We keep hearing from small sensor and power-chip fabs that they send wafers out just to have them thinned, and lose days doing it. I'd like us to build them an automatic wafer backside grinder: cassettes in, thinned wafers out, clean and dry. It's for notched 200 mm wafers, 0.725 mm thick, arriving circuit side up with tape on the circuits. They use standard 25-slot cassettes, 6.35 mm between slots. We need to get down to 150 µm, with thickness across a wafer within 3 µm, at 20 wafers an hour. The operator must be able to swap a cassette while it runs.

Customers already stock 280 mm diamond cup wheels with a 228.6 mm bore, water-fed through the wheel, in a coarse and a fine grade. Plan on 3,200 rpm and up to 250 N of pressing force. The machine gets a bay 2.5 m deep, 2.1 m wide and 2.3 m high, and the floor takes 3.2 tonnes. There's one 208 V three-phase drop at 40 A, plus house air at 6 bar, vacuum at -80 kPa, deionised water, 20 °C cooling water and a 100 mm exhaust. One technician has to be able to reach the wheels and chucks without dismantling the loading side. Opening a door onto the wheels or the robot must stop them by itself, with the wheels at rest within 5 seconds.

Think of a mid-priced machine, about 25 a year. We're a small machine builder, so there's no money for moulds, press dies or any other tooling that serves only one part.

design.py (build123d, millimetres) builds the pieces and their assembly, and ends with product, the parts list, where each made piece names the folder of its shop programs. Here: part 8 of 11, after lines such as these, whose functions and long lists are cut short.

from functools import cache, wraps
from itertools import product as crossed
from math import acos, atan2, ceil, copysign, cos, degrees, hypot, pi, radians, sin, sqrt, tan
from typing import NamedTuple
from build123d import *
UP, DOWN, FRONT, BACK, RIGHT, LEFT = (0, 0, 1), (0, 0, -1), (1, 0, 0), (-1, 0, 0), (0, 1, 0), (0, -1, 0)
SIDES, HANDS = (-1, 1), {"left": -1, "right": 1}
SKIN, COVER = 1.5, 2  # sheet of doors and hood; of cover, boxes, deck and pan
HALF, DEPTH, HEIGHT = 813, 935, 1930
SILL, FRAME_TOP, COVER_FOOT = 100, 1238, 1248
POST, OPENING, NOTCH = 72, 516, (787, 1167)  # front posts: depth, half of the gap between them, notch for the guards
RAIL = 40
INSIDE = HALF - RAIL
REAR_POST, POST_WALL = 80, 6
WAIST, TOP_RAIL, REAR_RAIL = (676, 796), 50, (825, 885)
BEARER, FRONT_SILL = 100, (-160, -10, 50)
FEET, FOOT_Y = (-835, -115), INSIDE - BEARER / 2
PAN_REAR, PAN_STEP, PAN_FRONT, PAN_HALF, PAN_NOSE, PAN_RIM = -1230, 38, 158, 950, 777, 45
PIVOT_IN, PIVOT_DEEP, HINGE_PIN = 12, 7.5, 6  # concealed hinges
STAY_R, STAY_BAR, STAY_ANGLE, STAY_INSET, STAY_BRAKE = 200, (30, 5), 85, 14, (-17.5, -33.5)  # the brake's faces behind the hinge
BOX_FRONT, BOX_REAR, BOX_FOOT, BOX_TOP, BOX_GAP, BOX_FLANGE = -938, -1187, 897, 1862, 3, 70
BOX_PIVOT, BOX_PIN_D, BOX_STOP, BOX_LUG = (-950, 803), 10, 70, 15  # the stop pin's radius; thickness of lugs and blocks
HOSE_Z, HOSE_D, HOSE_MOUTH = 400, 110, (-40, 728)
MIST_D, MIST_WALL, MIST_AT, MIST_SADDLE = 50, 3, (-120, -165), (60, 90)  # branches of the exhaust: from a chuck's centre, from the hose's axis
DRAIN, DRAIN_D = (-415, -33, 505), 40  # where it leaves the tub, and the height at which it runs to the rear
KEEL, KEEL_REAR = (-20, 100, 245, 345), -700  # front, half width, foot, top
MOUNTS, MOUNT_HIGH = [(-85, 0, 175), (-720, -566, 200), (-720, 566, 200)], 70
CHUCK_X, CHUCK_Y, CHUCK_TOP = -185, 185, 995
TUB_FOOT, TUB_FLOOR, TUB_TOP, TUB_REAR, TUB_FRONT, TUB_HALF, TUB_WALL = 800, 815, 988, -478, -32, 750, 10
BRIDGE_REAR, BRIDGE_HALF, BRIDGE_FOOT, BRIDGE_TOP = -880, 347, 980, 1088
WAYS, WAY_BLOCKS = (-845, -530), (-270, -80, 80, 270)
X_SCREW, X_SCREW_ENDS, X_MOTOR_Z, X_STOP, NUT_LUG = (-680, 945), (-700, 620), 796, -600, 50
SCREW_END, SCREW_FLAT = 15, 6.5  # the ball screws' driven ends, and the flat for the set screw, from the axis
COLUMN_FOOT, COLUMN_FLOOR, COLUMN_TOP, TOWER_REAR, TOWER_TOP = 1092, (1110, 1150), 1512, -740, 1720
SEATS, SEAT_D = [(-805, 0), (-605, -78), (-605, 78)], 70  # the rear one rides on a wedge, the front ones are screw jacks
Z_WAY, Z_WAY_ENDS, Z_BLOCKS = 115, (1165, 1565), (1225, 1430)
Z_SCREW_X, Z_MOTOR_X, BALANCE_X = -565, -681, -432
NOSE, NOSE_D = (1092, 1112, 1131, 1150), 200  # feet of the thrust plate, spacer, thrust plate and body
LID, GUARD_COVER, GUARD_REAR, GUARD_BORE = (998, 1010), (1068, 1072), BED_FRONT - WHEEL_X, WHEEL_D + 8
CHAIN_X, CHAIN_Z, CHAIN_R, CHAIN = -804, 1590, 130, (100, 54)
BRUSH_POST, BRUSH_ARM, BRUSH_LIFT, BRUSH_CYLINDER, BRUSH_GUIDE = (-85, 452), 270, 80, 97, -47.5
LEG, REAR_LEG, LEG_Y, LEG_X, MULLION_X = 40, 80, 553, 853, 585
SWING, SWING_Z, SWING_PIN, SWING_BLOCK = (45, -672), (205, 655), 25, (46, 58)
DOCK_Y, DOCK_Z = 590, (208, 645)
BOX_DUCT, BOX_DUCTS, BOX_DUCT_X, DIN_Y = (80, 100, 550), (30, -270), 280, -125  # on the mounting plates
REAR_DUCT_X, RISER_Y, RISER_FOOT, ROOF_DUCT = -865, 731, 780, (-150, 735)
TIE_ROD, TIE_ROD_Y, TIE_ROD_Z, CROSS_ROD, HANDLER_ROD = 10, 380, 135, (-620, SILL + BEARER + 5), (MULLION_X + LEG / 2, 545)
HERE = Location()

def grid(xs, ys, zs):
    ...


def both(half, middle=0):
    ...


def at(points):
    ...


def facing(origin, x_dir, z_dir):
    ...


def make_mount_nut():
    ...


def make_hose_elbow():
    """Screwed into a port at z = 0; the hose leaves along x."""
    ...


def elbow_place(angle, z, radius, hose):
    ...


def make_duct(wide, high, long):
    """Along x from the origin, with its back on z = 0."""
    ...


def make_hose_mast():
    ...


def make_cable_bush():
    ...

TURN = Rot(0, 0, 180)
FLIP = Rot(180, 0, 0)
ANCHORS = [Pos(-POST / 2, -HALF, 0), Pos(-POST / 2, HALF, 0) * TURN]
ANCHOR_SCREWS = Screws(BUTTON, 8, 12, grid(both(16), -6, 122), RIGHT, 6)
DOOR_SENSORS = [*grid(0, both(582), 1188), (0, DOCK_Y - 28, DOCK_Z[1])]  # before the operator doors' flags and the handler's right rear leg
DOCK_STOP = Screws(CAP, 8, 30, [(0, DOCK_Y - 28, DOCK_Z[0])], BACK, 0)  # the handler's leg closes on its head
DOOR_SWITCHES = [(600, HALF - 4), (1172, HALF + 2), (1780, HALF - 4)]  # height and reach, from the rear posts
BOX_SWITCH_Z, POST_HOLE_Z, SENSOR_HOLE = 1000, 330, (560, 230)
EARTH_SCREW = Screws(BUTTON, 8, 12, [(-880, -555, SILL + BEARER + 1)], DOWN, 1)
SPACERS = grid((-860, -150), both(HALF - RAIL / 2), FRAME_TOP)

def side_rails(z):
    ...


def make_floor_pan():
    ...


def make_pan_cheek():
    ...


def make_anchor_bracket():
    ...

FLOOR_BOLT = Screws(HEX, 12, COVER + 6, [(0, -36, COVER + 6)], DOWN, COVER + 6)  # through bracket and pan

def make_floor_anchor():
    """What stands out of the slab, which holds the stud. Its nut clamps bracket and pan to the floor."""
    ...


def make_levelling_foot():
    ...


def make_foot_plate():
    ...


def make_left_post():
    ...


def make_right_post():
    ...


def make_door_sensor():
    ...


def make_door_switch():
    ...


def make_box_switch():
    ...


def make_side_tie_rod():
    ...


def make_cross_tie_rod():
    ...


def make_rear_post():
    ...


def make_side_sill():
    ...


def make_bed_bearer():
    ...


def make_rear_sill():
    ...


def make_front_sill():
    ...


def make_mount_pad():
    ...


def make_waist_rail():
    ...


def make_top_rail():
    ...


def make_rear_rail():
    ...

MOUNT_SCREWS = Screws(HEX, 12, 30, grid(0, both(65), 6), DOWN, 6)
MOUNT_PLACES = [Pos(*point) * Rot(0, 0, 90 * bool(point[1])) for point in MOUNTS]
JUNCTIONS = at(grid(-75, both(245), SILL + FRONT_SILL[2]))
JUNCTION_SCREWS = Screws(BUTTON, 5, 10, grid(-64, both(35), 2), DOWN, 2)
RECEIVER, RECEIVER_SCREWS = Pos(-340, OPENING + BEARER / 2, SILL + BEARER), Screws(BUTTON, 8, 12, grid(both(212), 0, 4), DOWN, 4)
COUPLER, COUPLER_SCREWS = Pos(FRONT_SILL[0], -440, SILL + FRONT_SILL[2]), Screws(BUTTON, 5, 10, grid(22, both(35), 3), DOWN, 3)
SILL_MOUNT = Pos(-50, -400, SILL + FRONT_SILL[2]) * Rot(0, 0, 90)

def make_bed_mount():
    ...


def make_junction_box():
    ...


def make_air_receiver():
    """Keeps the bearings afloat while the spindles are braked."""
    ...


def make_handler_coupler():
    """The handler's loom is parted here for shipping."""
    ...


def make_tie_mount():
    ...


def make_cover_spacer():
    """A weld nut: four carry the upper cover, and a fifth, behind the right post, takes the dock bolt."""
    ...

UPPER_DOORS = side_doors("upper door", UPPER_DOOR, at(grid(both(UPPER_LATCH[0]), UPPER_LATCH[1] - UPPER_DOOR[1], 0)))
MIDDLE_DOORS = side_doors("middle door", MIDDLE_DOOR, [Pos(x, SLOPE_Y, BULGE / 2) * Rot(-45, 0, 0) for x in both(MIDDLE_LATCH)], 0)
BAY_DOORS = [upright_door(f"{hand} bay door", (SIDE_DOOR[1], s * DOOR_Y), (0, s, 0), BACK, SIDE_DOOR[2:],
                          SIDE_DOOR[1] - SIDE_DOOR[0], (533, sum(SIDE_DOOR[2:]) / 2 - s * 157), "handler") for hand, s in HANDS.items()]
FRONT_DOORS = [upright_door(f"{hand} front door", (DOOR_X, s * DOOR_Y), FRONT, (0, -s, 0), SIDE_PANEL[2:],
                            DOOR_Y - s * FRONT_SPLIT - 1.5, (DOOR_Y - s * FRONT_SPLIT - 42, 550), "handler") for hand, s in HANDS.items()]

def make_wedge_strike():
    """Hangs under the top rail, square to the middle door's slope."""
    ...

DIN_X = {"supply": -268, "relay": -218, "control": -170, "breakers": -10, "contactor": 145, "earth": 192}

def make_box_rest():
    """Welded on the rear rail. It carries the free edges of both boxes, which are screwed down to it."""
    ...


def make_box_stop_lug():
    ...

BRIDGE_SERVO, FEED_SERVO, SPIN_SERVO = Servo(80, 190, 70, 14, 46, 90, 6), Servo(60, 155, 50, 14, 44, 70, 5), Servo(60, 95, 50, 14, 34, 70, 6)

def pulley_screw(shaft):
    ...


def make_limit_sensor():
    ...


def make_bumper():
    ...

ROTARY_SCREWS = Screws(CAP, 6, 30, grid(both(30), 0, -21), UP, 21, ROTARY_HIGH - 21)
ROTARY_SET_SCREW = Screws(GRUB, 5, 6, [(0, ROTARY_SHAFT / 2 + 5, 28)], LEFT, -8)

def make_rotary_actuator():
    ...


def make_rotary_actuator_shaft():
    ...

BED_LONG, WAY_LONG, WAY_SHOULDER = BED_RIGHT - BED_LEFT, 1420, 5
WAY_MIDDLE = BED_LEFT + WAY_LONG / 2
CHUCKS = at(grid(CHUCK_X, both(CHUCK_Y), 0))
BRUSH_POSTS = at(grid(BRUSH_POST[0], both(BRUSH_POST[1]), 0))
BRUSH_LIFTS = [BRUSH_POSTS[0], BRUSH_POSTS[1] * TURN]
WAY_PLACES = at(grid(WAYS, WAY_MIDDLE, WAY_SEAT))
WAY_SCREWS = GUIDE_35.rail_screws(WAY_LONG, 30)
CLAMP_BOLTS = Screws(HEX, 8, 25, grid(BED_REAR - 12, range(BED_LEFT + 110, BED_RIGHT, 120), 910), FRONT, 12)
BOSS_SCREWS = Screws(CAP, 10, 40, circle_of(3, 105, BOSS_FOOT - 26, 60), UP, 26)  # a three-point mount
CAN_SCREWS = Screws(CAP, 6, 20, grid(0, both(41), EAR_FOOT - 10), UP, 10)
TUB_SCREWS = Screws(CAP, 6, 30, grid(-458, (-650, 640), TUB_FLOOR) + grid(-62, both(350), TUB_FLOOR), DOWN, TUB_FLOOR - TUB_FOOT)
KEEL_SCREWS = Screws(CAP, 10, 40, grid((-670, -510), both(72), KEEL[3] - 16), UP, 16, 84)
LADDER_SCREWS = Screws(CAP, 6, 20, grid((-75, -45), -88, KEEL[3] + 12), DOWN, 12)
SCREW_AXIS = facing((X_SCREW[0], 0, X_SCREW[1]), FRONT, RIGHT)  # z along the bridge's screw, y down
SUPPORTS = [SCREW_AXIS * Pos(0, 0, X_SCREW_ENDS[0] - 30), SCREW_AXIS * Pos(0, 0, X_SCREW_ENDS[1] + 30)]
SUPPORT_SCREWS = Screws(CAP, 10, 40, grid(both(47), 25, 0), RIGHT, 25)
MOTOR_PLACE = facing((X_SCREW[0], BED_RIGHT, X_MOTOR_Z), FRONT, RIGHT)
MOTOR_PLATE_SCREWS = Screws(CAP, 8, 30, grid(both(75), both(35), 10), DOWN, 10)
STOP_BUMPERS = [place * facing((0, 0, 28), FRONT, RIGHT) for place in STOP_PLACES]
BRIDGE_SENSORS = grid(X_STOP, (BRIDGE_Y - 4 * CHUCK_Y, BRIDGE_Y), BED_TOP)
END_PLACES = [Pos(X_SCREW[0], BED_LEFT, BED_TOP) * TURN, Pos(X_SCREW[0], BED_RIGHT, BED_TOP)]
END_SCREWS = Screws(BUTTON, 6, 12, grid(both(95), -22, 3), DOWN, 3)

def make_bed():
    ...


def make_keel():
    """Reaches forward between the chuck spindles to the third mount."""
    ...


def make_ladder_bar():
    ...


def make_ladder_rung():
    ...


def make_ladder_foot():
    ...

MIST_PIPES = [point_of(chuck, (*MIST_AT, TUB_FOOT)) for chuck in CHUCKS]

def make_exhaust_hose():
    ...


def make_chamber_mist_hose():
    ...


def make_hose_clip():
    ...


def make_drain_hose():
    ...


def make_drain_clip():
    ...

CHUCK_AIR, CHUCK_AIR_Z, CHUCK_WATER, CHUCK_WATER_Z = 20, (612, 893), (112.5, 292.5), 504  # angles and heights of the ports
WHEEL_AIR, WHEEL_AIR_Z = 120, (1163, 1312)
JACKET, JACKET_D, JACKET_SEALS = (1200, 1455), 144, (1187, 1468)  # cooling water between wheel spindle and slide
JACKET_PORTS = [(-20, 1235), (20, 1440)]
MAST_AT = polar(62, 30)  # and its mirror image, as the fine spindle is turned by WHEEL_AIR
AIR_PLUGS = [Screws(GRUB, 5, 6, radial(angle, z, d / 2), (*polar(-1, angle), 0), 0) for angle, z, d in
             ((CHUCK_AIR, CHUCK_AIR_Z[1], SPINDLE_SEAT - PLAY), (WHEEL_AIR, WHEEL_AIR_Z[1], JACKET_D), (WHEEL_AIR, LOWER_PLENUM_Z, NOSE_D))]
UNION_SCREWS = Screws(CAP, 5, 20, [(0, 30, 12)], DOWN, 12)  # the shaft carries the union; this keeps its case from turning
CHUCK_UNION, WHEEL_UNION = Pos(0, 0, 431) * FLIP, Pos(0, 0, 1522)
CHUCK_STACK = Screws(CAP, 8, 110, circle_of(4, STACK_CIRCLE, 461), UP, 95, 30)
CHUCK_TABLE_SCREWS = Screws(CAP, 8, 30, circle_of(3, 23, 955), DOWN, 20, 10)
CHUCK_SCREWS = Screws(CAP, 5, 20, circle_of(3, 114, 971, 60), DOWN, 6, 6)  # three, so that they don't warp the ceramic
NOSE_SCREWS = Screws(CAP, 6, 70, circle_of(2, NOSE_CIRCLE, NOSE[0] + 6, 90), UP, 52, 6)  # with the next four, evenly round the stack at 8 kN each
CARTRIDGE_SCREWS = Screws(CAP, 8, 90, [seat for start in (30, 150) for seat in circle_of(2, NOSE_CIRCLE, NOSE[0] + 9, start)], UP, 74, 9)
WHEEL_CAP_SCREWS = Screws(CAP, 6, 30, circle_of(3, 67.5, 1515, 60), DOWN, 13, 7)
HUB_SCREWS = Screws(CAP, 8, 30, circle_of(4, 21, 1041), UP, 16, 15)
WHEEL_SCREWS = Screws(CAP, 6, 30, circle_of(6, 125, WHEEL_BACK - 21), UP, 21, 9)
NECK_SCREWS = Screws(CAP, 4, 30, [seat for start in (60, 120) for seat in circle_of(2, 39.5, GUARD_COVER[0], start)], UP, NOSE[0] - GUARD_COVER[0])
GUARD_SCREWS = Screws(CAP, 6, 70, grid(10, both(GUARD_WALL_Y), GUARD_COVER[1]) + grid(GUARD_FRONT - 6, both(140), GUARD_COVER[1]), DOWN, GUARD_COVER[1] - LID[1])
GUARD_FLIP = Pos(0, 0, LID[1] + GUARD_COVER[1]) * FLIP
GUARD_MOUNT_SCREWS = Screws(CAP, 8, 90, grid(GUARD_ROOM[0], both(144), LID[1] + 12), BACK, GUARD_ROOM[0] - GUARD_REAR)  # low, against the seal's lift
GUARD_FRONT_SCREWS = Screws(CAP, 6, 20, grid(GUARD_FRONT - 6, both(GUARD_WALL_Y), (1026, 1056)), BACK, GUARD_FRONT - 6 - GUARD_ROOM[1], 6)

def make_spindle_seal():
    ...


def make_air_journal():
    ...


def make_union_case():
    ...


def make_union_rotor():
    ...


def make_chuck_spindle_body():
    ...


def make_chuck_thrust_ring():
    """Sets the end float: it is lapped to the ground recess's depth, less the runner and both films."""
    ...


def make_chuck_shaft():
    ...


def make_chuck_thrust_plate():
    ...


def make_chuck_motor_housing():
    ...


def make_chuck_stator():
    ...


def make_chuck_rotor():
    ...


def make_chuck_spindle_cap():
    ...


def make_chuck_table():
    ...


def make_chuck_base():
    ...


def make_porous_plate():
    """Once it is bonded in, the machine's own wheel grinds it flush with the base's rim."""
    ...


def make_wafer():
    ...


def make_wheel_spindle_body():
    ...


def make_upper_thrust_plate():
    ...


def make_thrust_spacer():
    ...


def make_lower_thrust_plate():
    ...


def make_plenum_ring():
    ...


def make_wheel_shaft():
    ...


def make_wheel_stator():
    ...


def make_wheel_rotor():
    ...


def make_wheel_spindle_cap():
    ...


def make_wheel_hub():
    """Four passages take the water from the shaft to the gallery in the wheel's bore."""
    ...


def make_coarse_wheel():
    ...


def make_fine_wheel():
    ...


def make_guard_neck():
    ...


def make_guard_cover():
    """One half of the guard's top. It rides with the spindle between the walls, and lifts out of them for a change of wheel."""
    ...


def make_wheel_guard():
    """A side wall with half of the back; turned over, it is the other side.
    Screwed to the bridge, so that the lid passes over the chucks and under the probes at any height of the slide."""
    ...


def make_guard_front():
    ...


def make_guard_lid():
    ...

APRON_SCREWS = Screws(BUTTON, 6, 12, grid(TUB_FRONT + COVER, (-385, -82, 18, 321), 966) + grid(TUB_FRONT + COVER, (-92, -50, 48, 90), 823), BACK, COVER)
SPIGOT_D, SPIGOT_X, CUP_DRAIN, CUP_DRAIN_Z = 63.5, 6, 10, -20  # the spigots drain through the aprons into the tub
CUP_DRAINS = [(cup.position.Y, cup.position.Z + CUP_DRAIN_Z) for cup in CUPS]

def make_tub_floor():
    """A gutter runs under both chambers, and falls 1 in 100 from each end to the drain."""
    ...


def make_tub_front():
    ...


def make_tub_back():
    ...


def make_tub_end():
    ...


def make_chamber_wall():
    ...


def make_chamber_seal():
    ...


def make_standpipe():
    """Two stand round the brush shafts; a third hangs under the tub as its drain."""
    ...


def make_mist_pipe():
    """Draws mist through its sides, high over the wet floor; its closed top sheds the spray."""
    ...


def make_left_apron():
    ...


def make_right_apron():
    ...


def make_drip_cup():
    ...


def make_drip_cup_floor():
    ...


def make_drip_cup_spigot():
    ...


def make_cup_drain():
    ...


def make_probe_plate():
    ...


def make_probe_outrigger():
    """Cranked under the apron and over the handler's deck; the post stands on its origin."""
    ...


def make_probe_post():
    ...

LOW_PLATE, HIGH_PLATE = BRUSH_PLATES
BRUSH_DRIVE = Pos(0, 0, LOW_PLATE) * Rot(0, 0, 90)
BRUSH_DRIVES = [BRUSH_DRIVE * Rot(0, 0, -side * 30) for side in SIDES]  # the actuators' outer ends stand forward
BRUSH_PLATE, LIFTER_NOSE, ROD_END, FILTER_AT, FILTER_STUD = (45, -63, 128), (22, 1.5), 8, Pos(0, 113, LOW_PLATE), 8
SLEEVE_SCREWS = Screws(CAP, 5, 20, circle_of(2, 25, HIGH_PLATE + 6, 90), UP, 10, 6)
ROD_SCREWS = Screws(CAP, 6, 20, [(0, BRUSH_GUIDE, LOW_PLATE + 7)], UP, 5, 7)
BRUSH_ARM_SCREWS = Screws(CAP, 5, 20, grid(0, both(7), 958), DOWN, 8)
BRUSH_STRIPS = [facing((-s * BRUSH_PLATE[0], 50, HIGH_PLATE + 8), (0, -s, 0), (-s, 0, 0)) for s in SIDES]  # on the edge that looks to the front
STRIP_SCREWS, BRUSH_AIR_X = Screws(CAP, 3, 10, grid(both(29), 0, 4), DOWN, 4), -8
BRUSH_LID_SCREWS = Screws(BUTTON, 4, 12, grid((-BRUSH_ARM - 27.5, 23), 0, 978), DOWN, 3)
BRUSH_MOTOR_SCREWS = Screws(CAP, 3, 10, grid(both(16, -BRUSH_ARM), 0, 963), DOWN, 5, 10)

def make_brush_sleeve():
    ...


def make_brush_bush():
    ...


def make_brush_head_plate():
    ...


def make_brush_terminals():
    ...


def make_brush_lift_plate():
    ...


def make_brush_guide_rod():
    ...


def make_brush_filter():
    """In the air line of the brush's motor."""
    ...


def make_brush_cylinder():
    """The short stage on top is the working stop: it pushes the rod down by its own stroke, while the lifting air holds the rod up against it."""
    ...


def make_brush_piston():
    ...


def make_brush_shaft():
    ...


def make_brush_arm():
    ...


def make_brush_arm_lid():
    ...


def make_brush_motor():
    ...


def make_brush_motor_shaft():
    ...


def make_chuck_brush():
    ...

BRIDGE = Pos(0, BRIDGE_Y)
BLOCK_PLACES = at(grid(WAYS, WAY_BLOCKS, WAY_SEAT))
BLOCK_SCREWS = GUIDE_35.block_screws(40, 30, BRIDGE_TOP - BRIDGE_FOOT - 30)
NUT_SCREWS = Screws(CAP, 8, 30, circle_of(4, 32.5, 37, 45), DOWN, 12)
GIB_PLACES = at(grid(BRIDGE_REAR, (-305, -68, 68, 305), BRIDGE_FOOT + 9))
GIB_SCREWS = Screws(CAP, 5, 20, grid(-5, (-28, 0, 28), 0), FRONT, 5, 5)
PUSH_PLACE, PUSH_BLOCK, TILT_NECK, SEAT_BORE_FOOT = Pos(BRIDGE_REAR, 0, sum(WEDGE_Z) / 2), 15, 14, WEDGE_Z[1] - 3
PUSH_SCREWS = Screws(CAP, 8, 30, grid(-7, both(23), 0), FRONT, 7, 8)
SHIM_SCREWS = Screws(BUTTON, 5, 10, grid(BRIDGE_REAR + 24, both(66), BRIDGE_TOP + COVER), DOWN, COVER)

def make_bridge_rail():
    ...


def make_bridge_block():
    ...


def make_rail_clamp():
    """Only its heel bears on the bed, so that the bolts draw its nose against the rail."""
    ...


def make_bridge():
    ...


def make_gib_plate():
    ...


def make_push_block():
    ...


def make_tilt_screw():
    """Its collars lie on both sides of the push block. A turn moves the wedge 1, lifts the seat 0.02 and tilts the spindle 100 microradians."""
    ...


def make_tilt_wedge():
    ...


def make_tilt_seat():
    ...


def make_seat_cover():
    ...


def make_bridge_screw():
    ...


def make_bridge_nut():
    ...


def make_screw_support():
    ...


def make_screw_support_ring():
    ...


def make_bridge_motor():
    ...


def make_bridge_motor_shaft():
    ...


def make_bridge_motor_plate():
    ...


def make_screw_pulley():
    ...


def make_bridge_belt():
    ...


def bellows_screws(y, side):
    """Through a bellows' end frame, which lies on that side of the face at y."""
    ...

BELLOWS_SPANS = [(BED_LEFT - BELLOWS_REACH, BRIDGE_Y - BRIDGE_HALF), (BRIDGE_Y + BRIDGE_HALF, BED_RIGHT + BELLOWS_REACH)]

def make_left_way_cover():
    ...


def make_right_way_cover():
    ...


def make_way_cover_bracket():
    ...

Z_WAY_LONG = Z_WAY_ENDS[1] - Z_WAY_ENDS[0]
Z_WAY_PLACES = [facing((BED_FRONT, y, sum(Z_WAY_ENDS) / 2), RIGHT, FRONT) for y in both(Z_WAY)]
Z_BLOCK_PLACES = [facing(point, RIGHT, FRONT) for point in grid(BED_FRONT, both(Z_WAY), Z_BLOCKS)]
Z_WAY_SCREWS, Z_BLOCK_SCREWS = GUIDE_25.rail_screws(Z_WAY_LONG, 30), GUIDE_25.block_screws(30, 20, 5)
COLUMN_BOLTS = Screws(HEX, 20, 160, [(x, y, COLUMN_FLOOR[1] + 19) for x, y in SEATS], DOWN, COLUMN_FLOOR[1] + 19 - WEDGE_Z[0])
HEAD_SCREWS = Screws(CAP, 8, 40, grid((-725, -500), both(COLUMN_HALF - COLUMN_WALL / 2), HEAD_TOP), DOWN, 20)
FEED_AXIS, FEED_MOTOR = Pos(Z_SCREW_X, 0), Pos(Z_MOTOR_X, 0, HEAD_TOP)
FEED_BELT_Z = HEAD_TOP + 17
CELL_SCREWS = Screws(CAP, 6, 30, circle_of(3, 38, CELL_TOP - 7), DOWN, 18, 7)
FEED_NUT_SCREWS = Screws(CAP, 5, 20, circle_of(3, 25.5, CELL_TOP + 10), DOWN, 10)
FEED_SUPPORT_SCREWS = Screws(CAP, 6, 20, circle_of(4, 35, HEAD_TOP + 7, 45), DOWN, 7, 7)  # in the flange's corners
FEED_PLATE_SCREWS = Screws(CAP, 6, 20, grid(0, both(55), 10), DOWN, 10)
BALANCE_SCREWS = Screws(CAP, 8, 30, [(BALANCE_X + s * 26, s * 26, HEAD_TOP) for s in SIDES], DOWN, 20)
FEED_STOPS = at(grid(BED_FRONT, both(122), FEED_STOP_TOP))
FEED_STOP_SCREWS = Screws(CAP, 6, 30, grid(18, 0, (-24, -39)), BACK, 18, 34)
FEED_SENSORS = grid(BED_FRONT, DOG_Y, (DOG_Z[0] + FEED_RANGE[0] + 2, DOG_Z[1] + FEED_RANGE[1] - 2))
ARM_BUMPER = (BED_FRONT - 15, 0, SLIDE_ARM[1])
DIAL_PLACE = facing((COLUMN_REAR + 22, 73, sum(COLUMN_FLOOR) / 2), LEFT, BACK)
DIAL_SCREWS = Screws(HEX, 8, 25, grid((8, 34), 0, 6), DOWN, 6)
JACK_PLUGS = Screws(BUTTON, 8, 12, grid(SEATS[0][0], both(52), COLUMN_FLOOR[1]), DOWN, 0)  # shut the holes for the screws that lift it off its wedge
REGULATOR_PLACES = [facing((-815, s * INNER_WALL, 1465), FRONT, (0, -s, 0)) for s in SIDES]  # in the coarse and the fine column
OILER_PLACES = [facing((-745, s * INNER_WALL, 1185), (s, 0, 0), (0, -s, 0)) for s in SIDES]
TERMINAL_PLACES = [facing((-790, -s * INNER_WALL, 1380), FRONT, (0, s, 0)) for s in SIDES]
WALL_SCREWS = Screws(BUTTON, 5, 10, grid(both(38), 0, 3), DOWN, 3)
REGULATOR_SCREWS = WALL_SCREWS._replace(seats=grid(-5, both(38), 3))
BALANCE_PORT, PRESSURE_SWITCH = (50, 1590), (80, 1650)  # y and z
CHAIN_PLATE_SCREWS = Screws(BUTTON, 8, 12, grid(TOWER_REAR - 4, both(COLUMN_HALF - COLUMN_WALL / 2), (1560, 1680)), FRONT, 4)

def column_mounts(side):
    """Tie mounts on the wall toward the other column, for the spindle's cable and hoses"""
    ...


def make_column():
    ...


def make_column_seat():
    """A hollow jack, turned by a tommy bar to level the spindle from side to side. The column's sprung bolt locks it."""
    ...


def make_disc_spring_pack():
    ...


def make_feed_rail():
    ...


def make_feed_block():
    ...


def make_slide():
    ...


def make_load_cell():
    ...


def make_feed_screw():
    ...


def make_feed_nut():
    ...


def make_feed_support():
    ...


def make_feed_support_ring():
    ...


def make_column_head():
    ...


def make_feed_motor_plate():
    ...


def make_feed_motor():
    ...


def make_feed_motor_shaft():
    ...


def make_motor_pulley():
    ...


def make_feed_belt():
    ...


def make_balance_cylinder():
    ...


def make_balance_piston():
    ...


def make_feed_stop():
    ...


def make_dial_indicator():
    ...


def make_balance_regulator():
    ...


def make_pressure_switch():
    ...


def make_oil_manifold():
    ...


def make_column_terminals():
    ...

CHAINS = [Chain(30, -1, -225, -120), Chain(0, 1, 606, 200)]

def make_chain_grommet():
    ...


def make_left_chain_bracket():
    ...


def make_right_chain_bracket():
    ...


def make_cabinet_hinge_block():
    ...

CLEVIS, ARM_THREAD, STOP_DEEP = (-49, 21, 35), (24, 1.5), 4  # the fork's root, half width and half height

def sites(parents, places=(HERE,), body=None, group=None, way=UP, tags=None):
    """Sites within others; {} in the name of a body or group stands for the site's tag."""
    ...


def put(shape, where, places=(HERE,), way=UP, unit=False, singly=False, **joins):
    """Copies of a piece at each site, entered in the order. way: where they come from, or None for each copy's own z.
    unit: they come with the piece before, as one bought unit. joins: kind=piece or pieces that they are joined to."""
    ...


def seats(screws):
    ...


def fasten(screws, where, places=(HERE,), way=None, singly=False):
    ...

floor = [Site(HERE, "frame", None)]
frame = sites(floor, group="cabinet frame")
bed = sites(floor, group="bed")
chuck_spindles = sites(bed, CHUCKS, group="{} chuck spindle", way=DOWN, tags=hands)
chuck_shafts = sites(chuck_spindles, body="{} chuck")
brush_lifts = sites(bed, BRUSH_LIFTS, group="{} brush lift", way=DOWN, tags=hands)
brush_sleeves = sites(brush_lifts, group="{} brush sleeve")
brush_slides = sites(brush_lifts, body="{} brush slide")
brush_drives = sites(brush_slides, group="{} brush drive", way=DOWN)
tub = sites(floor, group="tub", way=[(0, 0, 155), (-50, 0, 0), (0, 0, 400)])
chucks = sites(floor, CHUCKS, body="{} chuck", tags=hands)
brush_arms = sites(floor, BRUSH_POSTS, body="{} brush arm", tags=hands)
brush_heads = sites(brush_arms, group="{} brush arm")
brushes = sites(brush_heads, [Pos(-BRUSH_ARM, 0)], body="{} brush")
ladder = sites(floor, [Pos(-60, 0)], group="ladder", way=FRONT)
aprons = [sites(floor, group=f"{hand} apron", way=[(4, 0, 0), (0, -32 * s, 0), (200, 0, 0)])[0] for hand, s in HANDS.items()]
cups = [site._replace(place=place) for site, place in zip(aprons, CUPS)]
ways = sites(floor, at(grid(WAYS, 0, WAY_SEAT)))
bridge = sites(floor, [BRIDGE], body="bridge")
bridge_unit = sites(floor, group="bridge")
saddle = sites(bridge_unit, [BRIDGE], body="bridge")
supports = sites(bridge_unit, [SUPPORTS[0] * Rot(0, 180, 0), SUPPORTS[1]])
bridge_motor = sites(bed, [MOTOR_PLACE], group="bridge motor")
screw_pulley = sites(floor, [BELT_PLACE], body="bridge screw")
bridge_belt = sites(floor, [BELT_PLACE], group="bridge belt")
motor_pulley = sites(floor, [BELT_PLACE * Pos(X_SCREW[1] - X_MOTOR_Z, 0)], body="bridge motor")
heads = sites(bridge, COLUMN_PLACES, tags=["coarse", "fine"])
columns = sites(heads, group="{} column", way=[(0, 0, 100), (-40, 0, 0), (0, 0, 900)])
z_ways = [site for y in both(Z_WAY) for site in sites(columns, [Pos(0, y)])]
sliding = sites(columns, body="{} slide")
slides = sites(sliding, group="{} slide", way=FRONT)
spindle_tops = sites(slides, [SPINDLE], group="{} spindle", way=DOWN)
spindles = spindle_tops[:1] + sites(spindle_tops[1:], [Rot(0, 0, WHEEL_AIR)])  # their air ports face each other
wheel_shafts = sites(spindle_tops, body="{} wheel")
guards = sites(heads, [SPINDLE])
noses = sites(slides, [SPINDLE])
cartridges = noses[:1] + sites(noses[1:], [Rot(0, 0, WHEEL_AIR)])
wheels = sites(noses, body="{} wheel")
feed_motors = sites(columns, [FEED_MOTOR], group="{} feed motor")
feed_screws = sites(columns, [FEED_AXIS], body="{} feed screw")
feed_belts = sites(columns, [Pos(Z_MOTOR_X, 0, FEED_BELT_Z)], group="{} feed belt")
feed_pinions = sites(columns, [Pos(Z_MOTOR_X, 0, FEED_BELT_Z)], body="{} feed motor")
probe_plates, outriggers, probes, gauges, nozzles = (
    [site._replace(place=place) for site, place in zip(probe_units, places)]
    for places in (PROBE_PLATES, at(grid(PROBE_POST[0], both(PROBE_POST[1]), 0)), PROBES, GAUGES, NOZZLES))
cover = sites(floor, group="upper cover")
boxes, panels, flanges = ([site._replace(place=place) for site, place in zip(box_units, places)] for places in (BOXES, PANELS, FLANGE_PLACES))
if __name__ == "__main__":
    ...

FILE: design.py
    def posts_of(doors, where):
        return [site._replace(place=door.place, tag=door.name) for door, site in zip(doors, where * len(doors))]

    def leaves_of(doors, where):
        return sites(posts_of(doors, where), body="{}", group="{}")

    def latches_of(doors, where):
        return [site._replace(place=door.place * place, body=door.name, tag=f"{door.name} latch {k + 1}")
                for door, site in zip(doors, posts_of(doors, where)) for k, place in enumerate(door.latches)]

    def hinges_of(doors, where, fixed=False):
        return [site._replace(body=door.on if fixed else site.body) for door, site in zip(doors, leaves_of(doors, where))]

    handler_doors = BAY_DOORS + FRONT_DOORS
    posts, legs = "Left post, Right post, Rear post", "Handler rear leg, Handler front leg"
    door_sheets = "Lower door, Middle door, Upper door, Box door, Bay door, Left front door, Right front door"
    box_sheets, cover_frame = "Power box, Control box", "Cover stile, Cover post"
    facets = "Turret wall, Left turret wall, Right turret wall"
    swing_places = at(grid(*SWING, SWING_Z))
    door_switches = [[facing((RAIL / 2 - DEPTH, s * y, z), FRONT, (0, s, 0)) for s in SIDES] for z, y in DOOR_SWITCHES]
    post_bushes = [place for s in SIDES for place in (facing((-POST, s * SENSOR_HOLE[0], SENSOR_HOLE[1]), UP, BACK),
                                                      facing((RAIL / 2 - DEPTH, s * (INSIDE - REAR_POST), POST_HOLE_Z), UP, (0, -s, 0)))]
    arm_pins = [turn * Pos(0, 0, CLEVIS[2]) for turn in (HERE, FLIP)]

    def each(where, places):
        """Each site with a place of its own."""
        return [site._replace(place=site.place * place) for site, place in zip(where, places)]

    chain_ends = each(heads, [chain.end for chain in CHAINS])
    stays = each(posts_of(UPPER_DOORS, cover), [Pos(-s * (UPPER_DOORS[0].length / 2 - STAY_INSET), PIVOT_IN, -PIVOT_DEEP) for s in SIDES])

    def on_rail(shape, name):
        return put(shape, panels[:1], [Pos(DIN_X[name], DIN_Y)], snap="Din rail")

    assembly = Compound(children=[
        *put(make_floor_pan(), floor),  # Floor pan
        *put(make_pan_cheek(), floor, at(grid(PAN_STEP, (-PAN_NOSE, PAN_NOSE - COVER), 0)), weld="Floor pan"),  # Pan cheek

        *put(make_front_sill(), frame, [Pos(FRONT_SILL[0], -OPENING, SILL)]),  # Front sill
        *put(make_left_post(), frame, weld="Front sill"),  # Left post
        *put(make_right_post(), frame, weld="Front sill"),  # Right post
        *put(make_bed_bearer(), frame, at(grid(BEARER - DEPTH, (-OPENING - BEARER, OPENING), SILL)), weld=f"{posts}, Front sill"),  # Bed bearer
        *put(make_side_sill(), frame, at(grid(RAIL - DEPTH, (-INSIDE, INSIDE - BEARER), SILL)), weld=posts),  # Side sill
        *put(make_rear_sill(), frame, [Pos(-DEPTH, BEARER - INSIDE, SILL)], weld="Side sill, Bed bearer"),  # Rear sill
        *put(make_rear_post(), frame, at(grid(-DEPTH, (-INSIDE, INSIDE - REAR_POST), SILL)), weld="Side sill"),  # Rear post
        *put(make_rear_rail(), frame, [Pos(-DEPTH, REAR_POST - INSIDE, REAR_RAIL[0])], weld=posts),  # Rear rail
        *put(make_waist_rail(), frame, side_rails(WAIST[0]), weld=posts),  # Waist rail
        *put(make_top_rail(), frame, side_rails(FRAME_TOP - TOP_RAIL), weld=posts),  # Top rail
        *put(make_cover_spacer(), frame, at(SPACERS), weld="Top rail"),  # Cover spacer
        *put(make_cover_spacer(), frame, [facing((-POST, DOCK_Y, DOCK_Z[1]), RIGHT, BACK)], BACK, weld="Right post"),  # Cover spacer
        *put(make_mount_pad(), frame, MOUNT_PLACES[:1], weld="Front sill"),  # Mount pad
        *put(make_side_tie_rod(), frame, [Pos(BEARER - DEPTH, y, TIE_ROD_Z) * Rot(0, 0, -90) for y in both(TIE_ROD_Y)], weld="Front sill, Rear sill"),  # Side tie rod
        *put(make_cross_tie_rod(), frame, [Pos(CROSS_ROD[0], -LEG_Y, CROSS_ROD[1])], weld="Bed bearer"),  # Cross tie rod
        *put(make_foot_plate(), frame, at(grid(FEET, both(FOOT_Y), SILL)), DOWN, weld="Side sill"),  # Foot plate
        *put(make_cabinet_hinge_block(), frame, swing_places, FRONT, weld=posts),  # Cabinet hinge block
        *put(make_box_stop_lug(), frame, [Pos(BOX_PIVOT[0], s * BOX_PIVOT[1], BOX_FOOT - BOX_LUG / 2) * Rot(90 - 90 * s, 0, 0) for s in SIDES], BACK, weld=posts),  # Box stop lug
        *put(make_wedge_strike(), frame, [door.place * latch for door in MIDDLE_DOORS for latch in door.latches], BACK, weld="Top rail"),  # Wedge strike
        *put(make_levelling_foot(), frame, at(grid(FEET, both(FOOT_Y), COVER)), DOWN),  # Levelling foot
        *put(make_door_sensor(), frame, at(DOOR_SENSORS), FRONT),  # Door sensor
        *put(make_box_rest(), frame, weld="Rear rail"),  # Box rest
        *fasten(DOCK_STOP, frame),  # Cap screw M8x30
        *put(make_door_switch(), frame, door_switches[0] + door_switches[1], None),  # Door switch
        *put(make_box_switch(), frame, [facing((-DEPTH - 1, y, BOX_SWITCH_Z), UP, BACK) for y in both(INSIDE - REAR_POST / 2)], BACK),  # Box switch
        *put(make_cable_bush(), frame, post_bushes, None, press=f"{posts}, Rear post"),  # Cable bush
        *put(make_duct(80, 100, 550), frame, [Pos(REAR_DUCT_X, -275, SILL + BEARER) * Rot(0, 0, 90)], glue="Rear sill"),  # Duct 80x100x550
        *put(make_duct(76, 40, 450), frame, [facing((RAIL - DEPTH, RISER_Y, RISER_FOOT), UP, FRONT)], FRONT, glue="Rear post"),  # Duct 76x40x450
        *fasten(EARTH_SCREW, frame),  # Button screw M8x12
        *put(make_anchor_bracket(), floor, ANCHORS),  # Anchor bracket
        *fasten(ANCHOR_SCREWS, floor, ANCHORS),  # Button screw M8x12
        *put(make_floor_anchor(), floor, seats(FLOOR_BOLT.moved(*ANCHORS))),  # Floor anchor
        *put(make_bed_mount(), floor, MOUNT_PLACES),  # Bed mount
        *fasten(MOUNT_SCREWS, floor, MOUNT_PLACES),  # Hex bolt M12x30
        *put(make_junction_box(), floor, JUNCTIONS),  # Junction box
        *fasten(JUNCTION_SCREWS, floor, JUNCTIONS),  # Button screw M5x10
        *put(make_air_receiver(), floor, [RECEIVER]),  # Air receiver
        *fasten(RECEIVER_SCREWS, floor, [RECEIVER]),  # Button screw M8x12
        *put(make_handler_coupler(), floor, [COUPLER]),  # Handler coupler
        *fasten(COUPLER_SCREWS, floor, [COUPLER]),  # Button screw M5x10
        *put(make_tie_mount(), floor, [SILL_MOUNT], glue="Front sill"),  # Tie mount

        *put(make_bed(), bed),  # Bed
        *put(make_chuck_spindle_body(), chuck_spindles),  # Chuck spindle body
        *put(make_air_journal(), chuck_spindles, [Pos(0, 0, 660) * FLIP, Pos(0, 0, 858)], None, press="Chuck spindle body"),  # Air journal
        *fasten(AIR_PLUGS[0], chuck_spindles),  # Set screw M5x6
        *put(make_spindle_seal(), chuck_spindles, [Pos(0, 0, TUB_FOOT + TUB_WALL / 2)], [(0, 0, 140)]),  # Spindle seal
        *put(make_chuck_thrust_ring(), chuck_spindles, way=DOWN, press="Chuck spindle body"),  # Chuck thrust ring
        *put(make_chuck_shaft(), chuck_shafts, way=DOWN),  # Chuck shaft
        *put(make_chuck_thrust_plate(), chuck_spindles, way=DOWN),  # Chuck thrust plate
        *put(make_chuck_motor_housing(), chuck_spindles, way=DOWN),  # Chuck motor housing
        *put(make_chuck_stator(), chuck_spindles, way=DOWN, press="Chuck motor housing"),  # Chuck stator
        *put(make_chuck_rotor(), chuck_shafts, unit=True, press="Chuck shaft"),  # Chuck rotor
        *put(make_chuck_spindle_cap(), chuck_spindles, way=DOWN),  # Chuck spindle cap
        *fasten(CHUCK_STACK, chuck_spindles),  # Cap screw M8x110
        *put(make_union_case(), chuck_spindles, [CHUCK_UNION], DOWN),  # Union case
        *put(make_union_rotor(), chuck_shafts, [CHUCK_UNION], unit=True),  # Union rotor
        *fasten(UNION_SCREWS, chuck_spindles, [CHUCK_UNION]),  # Cap screw M5x20
        *fasten(BOSS_SCREWS, bed, CHUCKS),  # Cap screw M10x40
        *put(make_hose_elbow(), sites(bed, CHUCKS), [elbow_place(CHUCK_AIR, CHUCK_AIR_Z[0], 118, DOWN),
                                                        *(elbow_place(angle, CHUCK_WATER_Z, 91, DOWN) for angle in CHUCK_WATER)], None),  # Hose elbow
        *put(make_keel(), bed, way=DOWN),  # Keel
        *fasten(KEEL_SCREWS, bed),  # Cap screw M10x40
        *put(make_brush_head_plate(), brush_lifts),  # Brush head plate
        *put(make_brush_guide_rod(), brush_slides, [Pos(0, BRUSH_GUIDE)]),  # Brush guide rod
        *put(make_brush_sleeve(), brush_sleeves),  # Brush sleeve
        *put(make_brush_bush(), brush_sleeves, [Pos(0, 0, HIGH_PLATE + 46) * FLIP, Pos(0, 0, 740)], None, press="Brush sleeve"),  # Brush bush
        *fasten(SLEEVE_SCREWS, brush_lifts),  # Cap screw M5x20
        *put(make_brush_cylinder(), brush_lifts, [Pos(0, BRUSH_CYLINDER)]),  # Brush cylinder
        *put(make_brush_piston(), brush_slides, [Pos(0, BRUSH_CYLINDER)], unit=True),  # Brush piston
        *put(make_brush_lift_plate(), brush_slides, way=DOWN),  # Brush lift plate

        *fasten(ROD_SCREWS, brush_slides),  # Cap screw M6x20
        *put(make_brush_filter(), brush_slides, [FILTER_AT], DOWN),  # Brush filter
        *put(make_rotary_actuator(), each(brush_drives, BRUSH_DRIVES)),  # Rotary actuator
        *put(make_rotary_actuator_shaft(), sites(brush_drives, body="{} brush arm"), [BRUSH_DRIVE], unit=True),  # Rotary actuator shaft
        *put(make_brush_shaft(), sites(brush_drives, body="{} brush arm")),  # Brush shaft
        *fasten(ROTARY_SET_SCREW, sites(brush_drives, body="{} brush arm"), [BRUSH_DRIVE]),  # Set screw M5x6
        *fasten(ROTARY_SCREWS, each(brush_slides, BRUSH_DRIVES)),  # Cap screw M6x30
        *fasten(CAN_SCREWS, bed, BRUSH_LIFTS, [(0, 0, -30), (150, 0, 0)]),  # Cap screw M6x20
        *put(make_brush_terminals(), each(sites(bed, BRUSH_LIFTS), BRUSH_STRIPS)),  # Brush terminals
        *fasten(STRIP_SCREWS, each(sites(bed, BRUSH_LIFTS), BRUSH_STRIPS)),  # Cap screw M3x10
        *put(make_bridge_motor(), bridge_motor),  # Bridge motor
        *put(make_bridge_motor_shaft(), sites(bridge_motor, body="bridge motor"), unit=True),  # Bridge motor shaft
        *put(make_bridge_motor_plate(), bridge_motor),  # Bridge motor plate
        *fasten(BRIDGE_SERVO.screws(20, 10), bridge_motor),  # Cap screw M6x20
        *fasten(MOTOR_PLATE_SCREWS, bed, [MOTOR_PLACE]),  # Cap screw M8x30
        *put(make_mount_nut(), sites(floor, MOUNT_PLACES), [Pos(0, 0, MOUNT_HIGH + 16)], [(0, 0, 32), (110, 0, 0)]),  # Mount nut
        *put(make_exhaust_hose(), floor, way=FRONT),  # Exhaust hose
        *put(make_hose_clip(), floor, [Pos(30 - DEPTH, 0, HOSE_Z)], [(-80, 0, 0)], clamp="Exhaust hose"),  # Hose clip
        *put(make_chamber_mist_hose(), floor, [Pos(MIST_PIPES[0][0], -MIST_SADDLE[0], HOSE_Z) * Rot(0, 0, -90)], [(0, -260, 0), (0, 0, 600)],
             press="Exhaust hose"),  # Chamber mist hose
        *put(make_drain_hose(), floor, [Pos(0, DRAIN[1])], FRONT),  # Drain hose
        *put(make_drain_clip(), floor, [Pos(28 - DEPTH, *DRAIN[1:])], [(-80, 0, 0)], clamp="Drain hose"),  # Drain clip
        *put(make_drain_clip(), floor, [Pos(*DRAIN[:2], TUB_FOOT - 28) * Rot(0, 90, 0)], [(0, 0, 200)], clamp="Drain hose"),  # Drain clip

        *put(make_tub_floor(), tub),  # Tub floor
        *put(make_mist_pipe(), tub, at(MIST_PIPES), weld="Tub floor", press="Chamber mist hose, Exhaust hose"),  # Mist pipe
        *put(make_chamber_wall(), tub, CHUCKS, weld="Tub floor"),  # Chamber wall
        *put(make_standpipe(), tub, BRUSH_POSTS, weld="Tub floor"),  # Standpipe
        *put(make_tub_front(), tub, weld="Tub floor"),  # Tub front
        *put(make_tub_back(), tub, [Pos(TUB_REAR, 0, TUB_FLOOR)], weld="Tub floor"),  # Tub back
        *put(make_tub_end(), tub, at(grid(TUB_REAR + TUB_WALL, both(TUB_HALF - TUB_WALL / 2), TUB_FLOOR)), weld="Tub floor, Tub front, Tub back"),  # Tub end
        *put(make_chamber_seal(), tub, CHUCKS, press="Chamber wall"),  # Chamber seal
        *fasten(TUB_SCREWS, floor),  # Cap screw M6x30
        *put(make_standpipe(), floor, [Pos(*DRAIN[:2], 2 * TUB_FLOOR) * FLIP], weld="Tub floor", press="Drain hose"),  # Standpipe
        *put(make_ladder_rung(), ladder, [Pos(16, 0, 582)]),  # Ladder rung
        *put(make_ladder_bar(), ladder, at(grid(0, both(KEEL[1] + 6.5), 0)), weld="Ladder rung"),  # Ladder bar
        *put(make_ladder_foot(), ladder, at(grid(0, both(88), KEEL[3])), FRONT, weld="Ladder bar"),  # Ladder foot
        *fasten(LADDER_SCREWS, floor, [HERE, Pos(0, 176)]),  # Cap screw M6x20
        *put(make_chuck_table(), chucks),  # Chuck table
        *fasten(CHUCK_TABLE_SCREWS, chucks),  # Cap screw M8x30
        *put(make_chuck_base(), chucks),  # Chuck base
        *put(make_porous_plate(), chucks, glue="Chuck base"),  # Porous plate
        *fasten(CHUCK_SCREWS, chucks),  # Cap screw M5x20
        *put(make_wafer(), chucks[1:], [Pos(0, 0, CHUCK_TOP)], rests="Porous plate"),  # Wafer
        *put(make_brush_arm(), brush_heads),  # Brush arm
        *put(make_brush_motor(), brush_heads, [Pos(-BRUSH_ARM, 0)]),  # Brush motor
        *put(make_brush_motor_shaft(), brushes, unit=True),  # Brush motor shaft
        *fasten(BRUSH_MOTOR_SCREWS, brush_heads),  # Cap screw M3x10
        *put(make_chuck_brush(), brushes, way=DOWN),  # Chuck brush
        *fasten(BRUSH_ARM_SCREWS, brush_arms),  # Cap screw M5x20
        *put(make_brush_arm_lid(), brush_arms),  # Brush arm lid
        *fasten(BRUSH_LID_SCREWS, brush_arms),  # Button screw M4x12

        *put(make_bridge_rail(), ways, [Pos(0, WAY_MIDDLE)]),  # Bridge rail
        *fasten(WAY_SCREWS, floor, WAY_PLACES),  # Cap screw M8x30
        *put(make_bridge_block(), sites(ways, [BRIDGE], body="bridge"), at(grid(0, WAY_BLOCKS, 0)), [(0, -BED_LONG, 0)]),  # Bridge block
        *put(make_rail_clamp(), floor, way=[(0, -BED_LONG, 0)]),  # Rail clamp
        *fasten(CLAMP_BOLTS, floor),  # Hex bolt M8x25
        *put(make_bumper(), floor, STOP_BUMPERS, None),  # Bumper
        *put(make_limit_sensor(), floor, at(BRIDGE_SENSORS)),  # Limit sensor
        *put(make_bridge(), saddle),  # Bridge
        *put(make_bridge_screw(), sites(bridge_unit, body="bridge screw"), [SCREW_AXIS], RIGHT),  # Bridge screw
        *put(make_bridge_nut(), saddle, [SCREW_AXIS], unit=True),  # Bridge nut
        *fasten(NUT_SCREWS, saddle, [SCREW_AXIS]),  # Cap screw M8x30
        *put(make_screw_support(), supports),  # Screw support
        *put(make_screw_support_ring(), sites(supports, body="bridge screw"), unit=True, press="Bridge screw"),  # Screw support ring
        *put(make_gib_plate(), saddle, GIB_PLACES, BACK),  # Gib plate
        *fasten(GIB_SCREWS, saddle, GIB_PLACES),  # Cap screw M5x20
        *fasten(BLOCK_SCREWS, bridge, BLOCK_PLACES),  # Cap screw M8x40
        *fasten(SUPPORT_SCREWS, floor, SUPPORTS, [(0, 0, 42), (0, 60, 0)]),  # Cap screw M10x40
        *put(make_screw_pulley(), screw_pulley, [TURN]),  # Screw pulley
        *fasten(pulley_screw(2 * SCREW_FLAT), screw_pulley, [TURN]),  # Set screw M5x6
        *put(make_bridge_belt(), bridge_belt),  # Bridge belt
        *put(make_motor_pulley(), sites(bridge_belt, body="bridge motor"), [Pos(X_SCREW[1] - X_MOTOR_Z, 0) * Rot(0, 0, 90)],
             [(X_MOTOR_Z - X_SCREW[1], 0, 0), (0, 0, 40)]),  # Motor pulley
        *fasten(pulley_screw(BRIDGE_SERVO.shaft), motor_pulley, [Rot(0, 0, 90)]),  # Set screw M5x6
        *put(make_way_cover_bracket(), sites(floor, END_PLACES), way=RIGHT),  # Way cover bracket
        *fasten(END_SCREWS, floor, END_PLACES),  # Button screw M6x12
        *put(make_left_way_cover(), floor, [Pos(0, BELLOWS_SPANS[0][0])]),  # Left way cover
        *put(make_right_way_cover(), floor, [Pos(0, BELLOWS_SPANS[1][0])]),  # Right way cover
        *fasten(bellows_screws(BELLOWS_SPANS[1][1], -1).seen_from(END_PLACES[1]), sites(floor, END_PLACES), way=[(0, -15, 0), (0, 0, 60), (0, 200, 0)]),  # Button screw M5x10
        *[screw for s in SIDES for screw in fasten(bellows_screws(s * BRIDGE_HALF, s), bridge)],  # Button screw M5x10

        *put(make_guard_lid(), guards, way=[(0, 0, 17), (0, -2 * CHUCK_Y, 0), (600, 0, 0)]),  # Guard lid
        *put(make_wheel_guard(), guards, [HERE, GUARD_FLIP], singly=True),  # Wheel guard
        *fasten(GUARD_MOUNT_SCREWS, guards, way=[(120, 0, 0), (0, 0, 300)]),  # Cap screw M8x90
        *put(make_guard_front(), guards),  # Guard front
        *fasten(GUARD_FRONT_SCREWS, guards),  # Cap screw M6x20
        *fasten(GUARD_SCREWS, guards),  # Cap screw M6x70
        *put(make_tilt_wedge(), heads, at(SEATS[:1])),  # Tilt wedge
        *put(make_tilt_screw(), heads, [PUSH_PLACE * Rot(0, -90, 0)], BACK),  # Tilt screw
        *put(make_push_block(), heads, [PUSH_PLACE]),  # Push block
        *fasten(PUSH_SCREWS, heads, [PUSH_PLACE]),  # Cap screw M8x30
        *put(make_seat_cover(), heads),  # Seat cover
        *fasten(SHIM_SCREWS, heads),  # Button screw M5x10
        *put(make_tilt_seat(), heads, at(SEATS[:1])),  # Tilt seat
        *put(make_column_seat(), heads, [Pos(*seat, BRIDGE_TOP) for seat in SEATS[1:]]),  # Column seat
        *put(make_column(), columns),  # Column
        *put(make_limit_sensor(), columns, [facing(spot, RIGHT, FRONT) for spot in FEED_SENSORS], FRONT),  # Limit sensor
        *put(make_feed_rail(), z_ways, [Pos(0, Z_WAY) * Z_WAY_PLACES[0]], FRONT),  # Feed rail
        *fasten(Z_WAY_SCREWS, columns, Z_WAY_PLACES),  # Cap screw M6x30
        *put(make_feed_stop(), columns, FEED_STOPS, FRONT),  # Feed stop
        *fasten(FEED_STOP_SCREWS, columns, FEED_STOPS),  # Cap screw M6x30
        *put(make_bumper(), columns, [place * Pos(44, 0) for place in FEED_STOPS]),  # Bumper
        *put(make_feed_block(), sites(z_ways, body="{} slide"), [Pos(0, Z_WAY) * place for place in Z_BLOCK_PLACES[:2]], [(0, 0, Z_WAY_LONG)]),  # Feed block
        *put(make_slide(), slides),  # Slide
        *put(make_bumper(), slides, [Pos(*ARM_BUMPER)]),  # Bumper
        *put(make_wheel_spindle_body(), spindles),  # Wheel spindle body
        *put(make_air_journal(), spindles, [Pos(0, 0, 1220) * FLIP, Pos(0, 0, 1277)], None, press="Wheel spindle body"),  # Air journal
        *fasten(AIR_PLUGS[1], spindles),  # Set screw M5x6
        *put(make_spindle_seal(), spindles, at(grid(0, 0, JACKET_SEALS)), [(0, 0, 330)], singly=True),  # Spindle seal
        *put(make_upper_thrust_plate(), spindles, way=DOWN),  # Upper thrust plate
        *put(make_wheel_shaft(), wheel_shafts, way=DOWN),  # Wheel shaft
        *put(make_thrust_spacer(), spindles, way=DOWN),  # Thrust spacer
        *put(make_lower_thrust_plate(), spindles, way=DOWN),  # Lower thrust plate
        *put(make_plenum_ring(), spindles, way=DOWN, glue="Lower thrust plate"),  # Plenum ring
        *fasten(AIR_PLUGS[2], spindles),  # Set screw M5x6
        *fasten(NOSE_SCREWS, spindles),  # Cap screw M6x70
        *put(make_wheel_stator(), spindles, press="Wheel spindle body"),  # Wheel stator
        *put(make_wheel_rotor(), wheel_shafts, unit=True, press="Wheel shaft"),  # Wheel rotor
        *put(make_wheel_spindle_cap(), spindles),  # Wheel spindle cap
        *fasten(WHEEL_CAP_SCREWS, spindles),  # Cap screw M6x30
        *put(make_union_case(), spindle_tops, [WHEEL_UNION]),  # Union case
        *put(make_union_rotor(), sites(spindle_tops, body="{} wheel"), [WHEEL_UNION], unit=True),  # Union rotor
        *fasten(UNION_SCREWS, spindle_tops, [WHEEL_UNION]),  # Cap screw M5x20
        *fasten(CARTRIDGE_SCREWS, cartridges),  # Cap screw M8x90
        *put(make_hose_elbow(), cartridges, [elbow_place(WHEEL_AIR, WHEEL_AIR_Z[0], NOSE_D / 2, UP)], None),  # Hose elbow
        *put(make_hose_elbow(), noses, [elbow_place(angle, z, 90, UP) for angle, z in JACKET_PORTS], None),  # Hose elbow
        *put(make_hose_mast(), each(noses, [Pos(MAST_AT[0], -s * MAST_AT[1], 1710) for s in SIDES])),  # Hose mast
        *put(make_guard_neck(), noses, way=DOWN),  # Guard neck
        *put(make_guard_cover(), noses, [HERE, Pos(0, 0, sum(GUARD_COVER)) * FLIP], DOWN),  # Guard cover
        *fasten(NECK_SCREWS, noses),  # Cap screw M4x30
        *put(make_wheel_hub(), wheels, way=DOWN),  # Wheel hub
        *fasten(HUB_SCREWS, wheels),  # Cap screw M8x30
        *put(make_coarse_wheel(), wheels[:1], way=DOWN),  # Coarse wheel
        *put(make_fine_wheel(), wheels[1:], way=DOWN),  # Fine wheel
        *fasten(WHEEL_SCREWS, wheels),  # Cap screw M6x30
        *fasten(Z_BLOCK_SCREWS, sliding, Z_BLOCK_PLACES),  # Cap screw M6x30
        *put(make_load_cell(), sliding, [FEED_AXIS]),  # Load cell
        *fasten(CELL_SCREWS, sliding, [FEED_AXIS]),  # Cap screw M6x30
        *put(make_feed_screw(), feed_screws),  # Feed screw
        *put(make_feed_nut(), sliding, [FEED_AXIS], unit=True),  # Feed nut
        *fasten(FEED_NUT_SCREWS, sliding, [FEED_AXIS]),  # Cap screw M5x20
        *put(make_balance_cylinder(), columns, [Pos(BALANCE_X, 0)]),  # Balance cylinder
        *put(make_balance_piston(), sliding, [Pos(BALANCE_X, 0)], unit=True),  # Balance piston
        *put(make_column_head(), columns),  # Column head
        *fasten(HEAD_SCREWS, columns),  # Cap screw M8x40
        *fasten(BALANCE_SCREWS, columns),  # Cap screw M8x30
        *put(make_feed_support(), columns, [FEED_AXIS]),  # Feed support
        *put(make_feed_support_ring(), feed_screws, unit=True, press="Feed screw"),  # Feed support ring
        *fasten(FEED_SUPPORT_SCREWS, columns, [FEED_AXIS]),  # Cap screw M6x20
        *put(make_feed_motor(), feed_motors),  # Feed motor
        *put(make_feed_motor_shaft(), sites(feed_motors, body="{} feed motor"), unit=True),  # Feed motor shaft
        *put(make_feed_motor_plate(), feed_motors),  # Feed motor plate
        *fasten(FEED_SERVO.screws(20, 10), feed_motors),  # Cap screw M5x20
        *fasten(FEED_PLATE_SCREWS, columns, [FEED_MOTOR]),  # Cap screw M6x20
        *put(make_screw_pulley(), feed_screws, [Pos(0, 0, FEED_BELT_Z)]),  # Screw pulley
        *fasten(pulley_screw(2 * SCREW_FLAT), feed_screws, [Pos(0, 0, FEED_BELT_Z)]),  # Set screw M5x6
        *put(make_feed_belt(), feed_belts),  # Feed belt
        *put(make_motor_pulley(), sites(feed_belts, body="{} feed motor"), [TURN], [(Z_SCREW_X - Z_MOTOR_X, 0, 0), (0, 0, 40)]),  # Motor pulley
        *fasten(pulley_screw(FEED_SERVO.shaft), feed_pinions, [TURN]),  # Set screw M5x6
        *put(make_disc_spring_pack(), heads, at([(x, y, COLUMN_FLOOR[1]) for x, y in SEATS]), BACK),  # Disc spring pack
        *fasten(COLUMN_BOLTS, heads),  # Hex bolt M20x160
        *put(make_dial_indicator(), heads, [DIAL_PLACE], BACK),  # Dial indicator
        *fasten(DIAL_SCREWS, heads, [DIAL_PLACE]),  # Hex bolt M8x25
        *fasten(JACK_PLUGS, heads),  # Button screw M8x12
        *[manifold for head, place, s in zip(heads, OILER_PLACES, SIDES)
          for manifold in put(make_oil_manifold(), [head], [place], [(0, -100 * s, 0), (0, 0, 60), (-250, 0, 0)])],  # Oil manifold
        *[screw for head, place, s in zip(heads, OILER_PLACES, SIDES)
          for screw in fasten(WALL_SCREWS, [head], [place], [(0, -100 * s, 0), (0, 0, 60), (-250, 0, 0)])],  # Button screw M5x10
        *put(make_column_terminals(), each(heads, TERMINAL_PLACES), way=BACK),  # Column terminals
        *fasten(WALL_SCREWS, each(heads, TERMINAL_PLACES)),  # Button screw M5x10
        *put(make_balance_regulator(), each(heads, REGULATOR_PLACES), way=BACK),  # Balance regulator
        *fasten(REGULATOR_SCREWS, each(heads, REGULATOR_PLACES)),  # Button screw M5x10
        *put(make_left_chain_bracket(), heads[:1], way=BACK),  # Left chain bracket
        *put(make_right_chain_bracket(), heads[1:], way=BACK),  # Right chain bracket
        *put(make_chain_grommet(), sites(floor, body="bridge"), [Pos(CHAIN_X, chain.start - 2 * chain.side, CHAIN_Z) for chain in CHAINS], RIGHT,
             snap="Left chain bracket, Right chain bracket"),  # Chain grommet
        *fasten(CHAIN_PLATE_SCREWS._replace(seats=CHAIN_PLATE_SCREWS.seats[2:]), heads[:1]),  # Button screw M8x12
        *fasten(CHAIN_PLATE_SCREWS._replace(seats=CHAIN_PLATE_SCREWS.seats[:2]), heads[1:]),  # Button screw M8x12
        *put(make_pressure_switch(), each(heads, [facing((TOWER_REAR - 4, -s * PRESSURE_SWITCH[0], PRESSURE_SWITCH[1]), LEFT, BACK) for s in SIDES])),  # Pressure switch
        *[mount for head, s in zip(heads, SIDES) for mount in put(make_tie_mount(), [head], column_mounts(-s), None, glue="Column")],  # Tie mount

        *put(make_left_apron(), aprons[:1]),  # Left apron
        *put(make_right_apron(), aprons[1:]),  # Right apron
        *put(make_drip_cup(), cups, way=FRONT, weld="Left apron, Right apron"),  # Drip cup
        *put(make_drip_cup_floor(), cups, way=FRONT, weld="Drip cup"),  # Drip cup floor
        *put(make_drip_cup_spigot(), cups, [Pos(SPIGOT_X, 0)], DOWN, weld="Drip cup floor"),  # Drip cup spigot
        *fasten(APRON_SCREWS, floor),  # Button screw M6x12
        *put(make_cup_drain(), floor, [facing((TUB_FRONT - TUB_WALL, *spot), RIGHT, FRONT) for spot in CUP_DRAINS], [(36, 0, 0), (0, 0, 130), (200, 0, 0)],
             glue="Drip cup spigot"),  # Cup drain

        *put(make_probe_plate(), probe_plates),  # Probe plate
        *put(make_probe_outrigger(), outriggers, way=FRONT, weld="Probe plate"),  # Probe outrigger
        *put(make_probe_post(), probes),  # Probe post
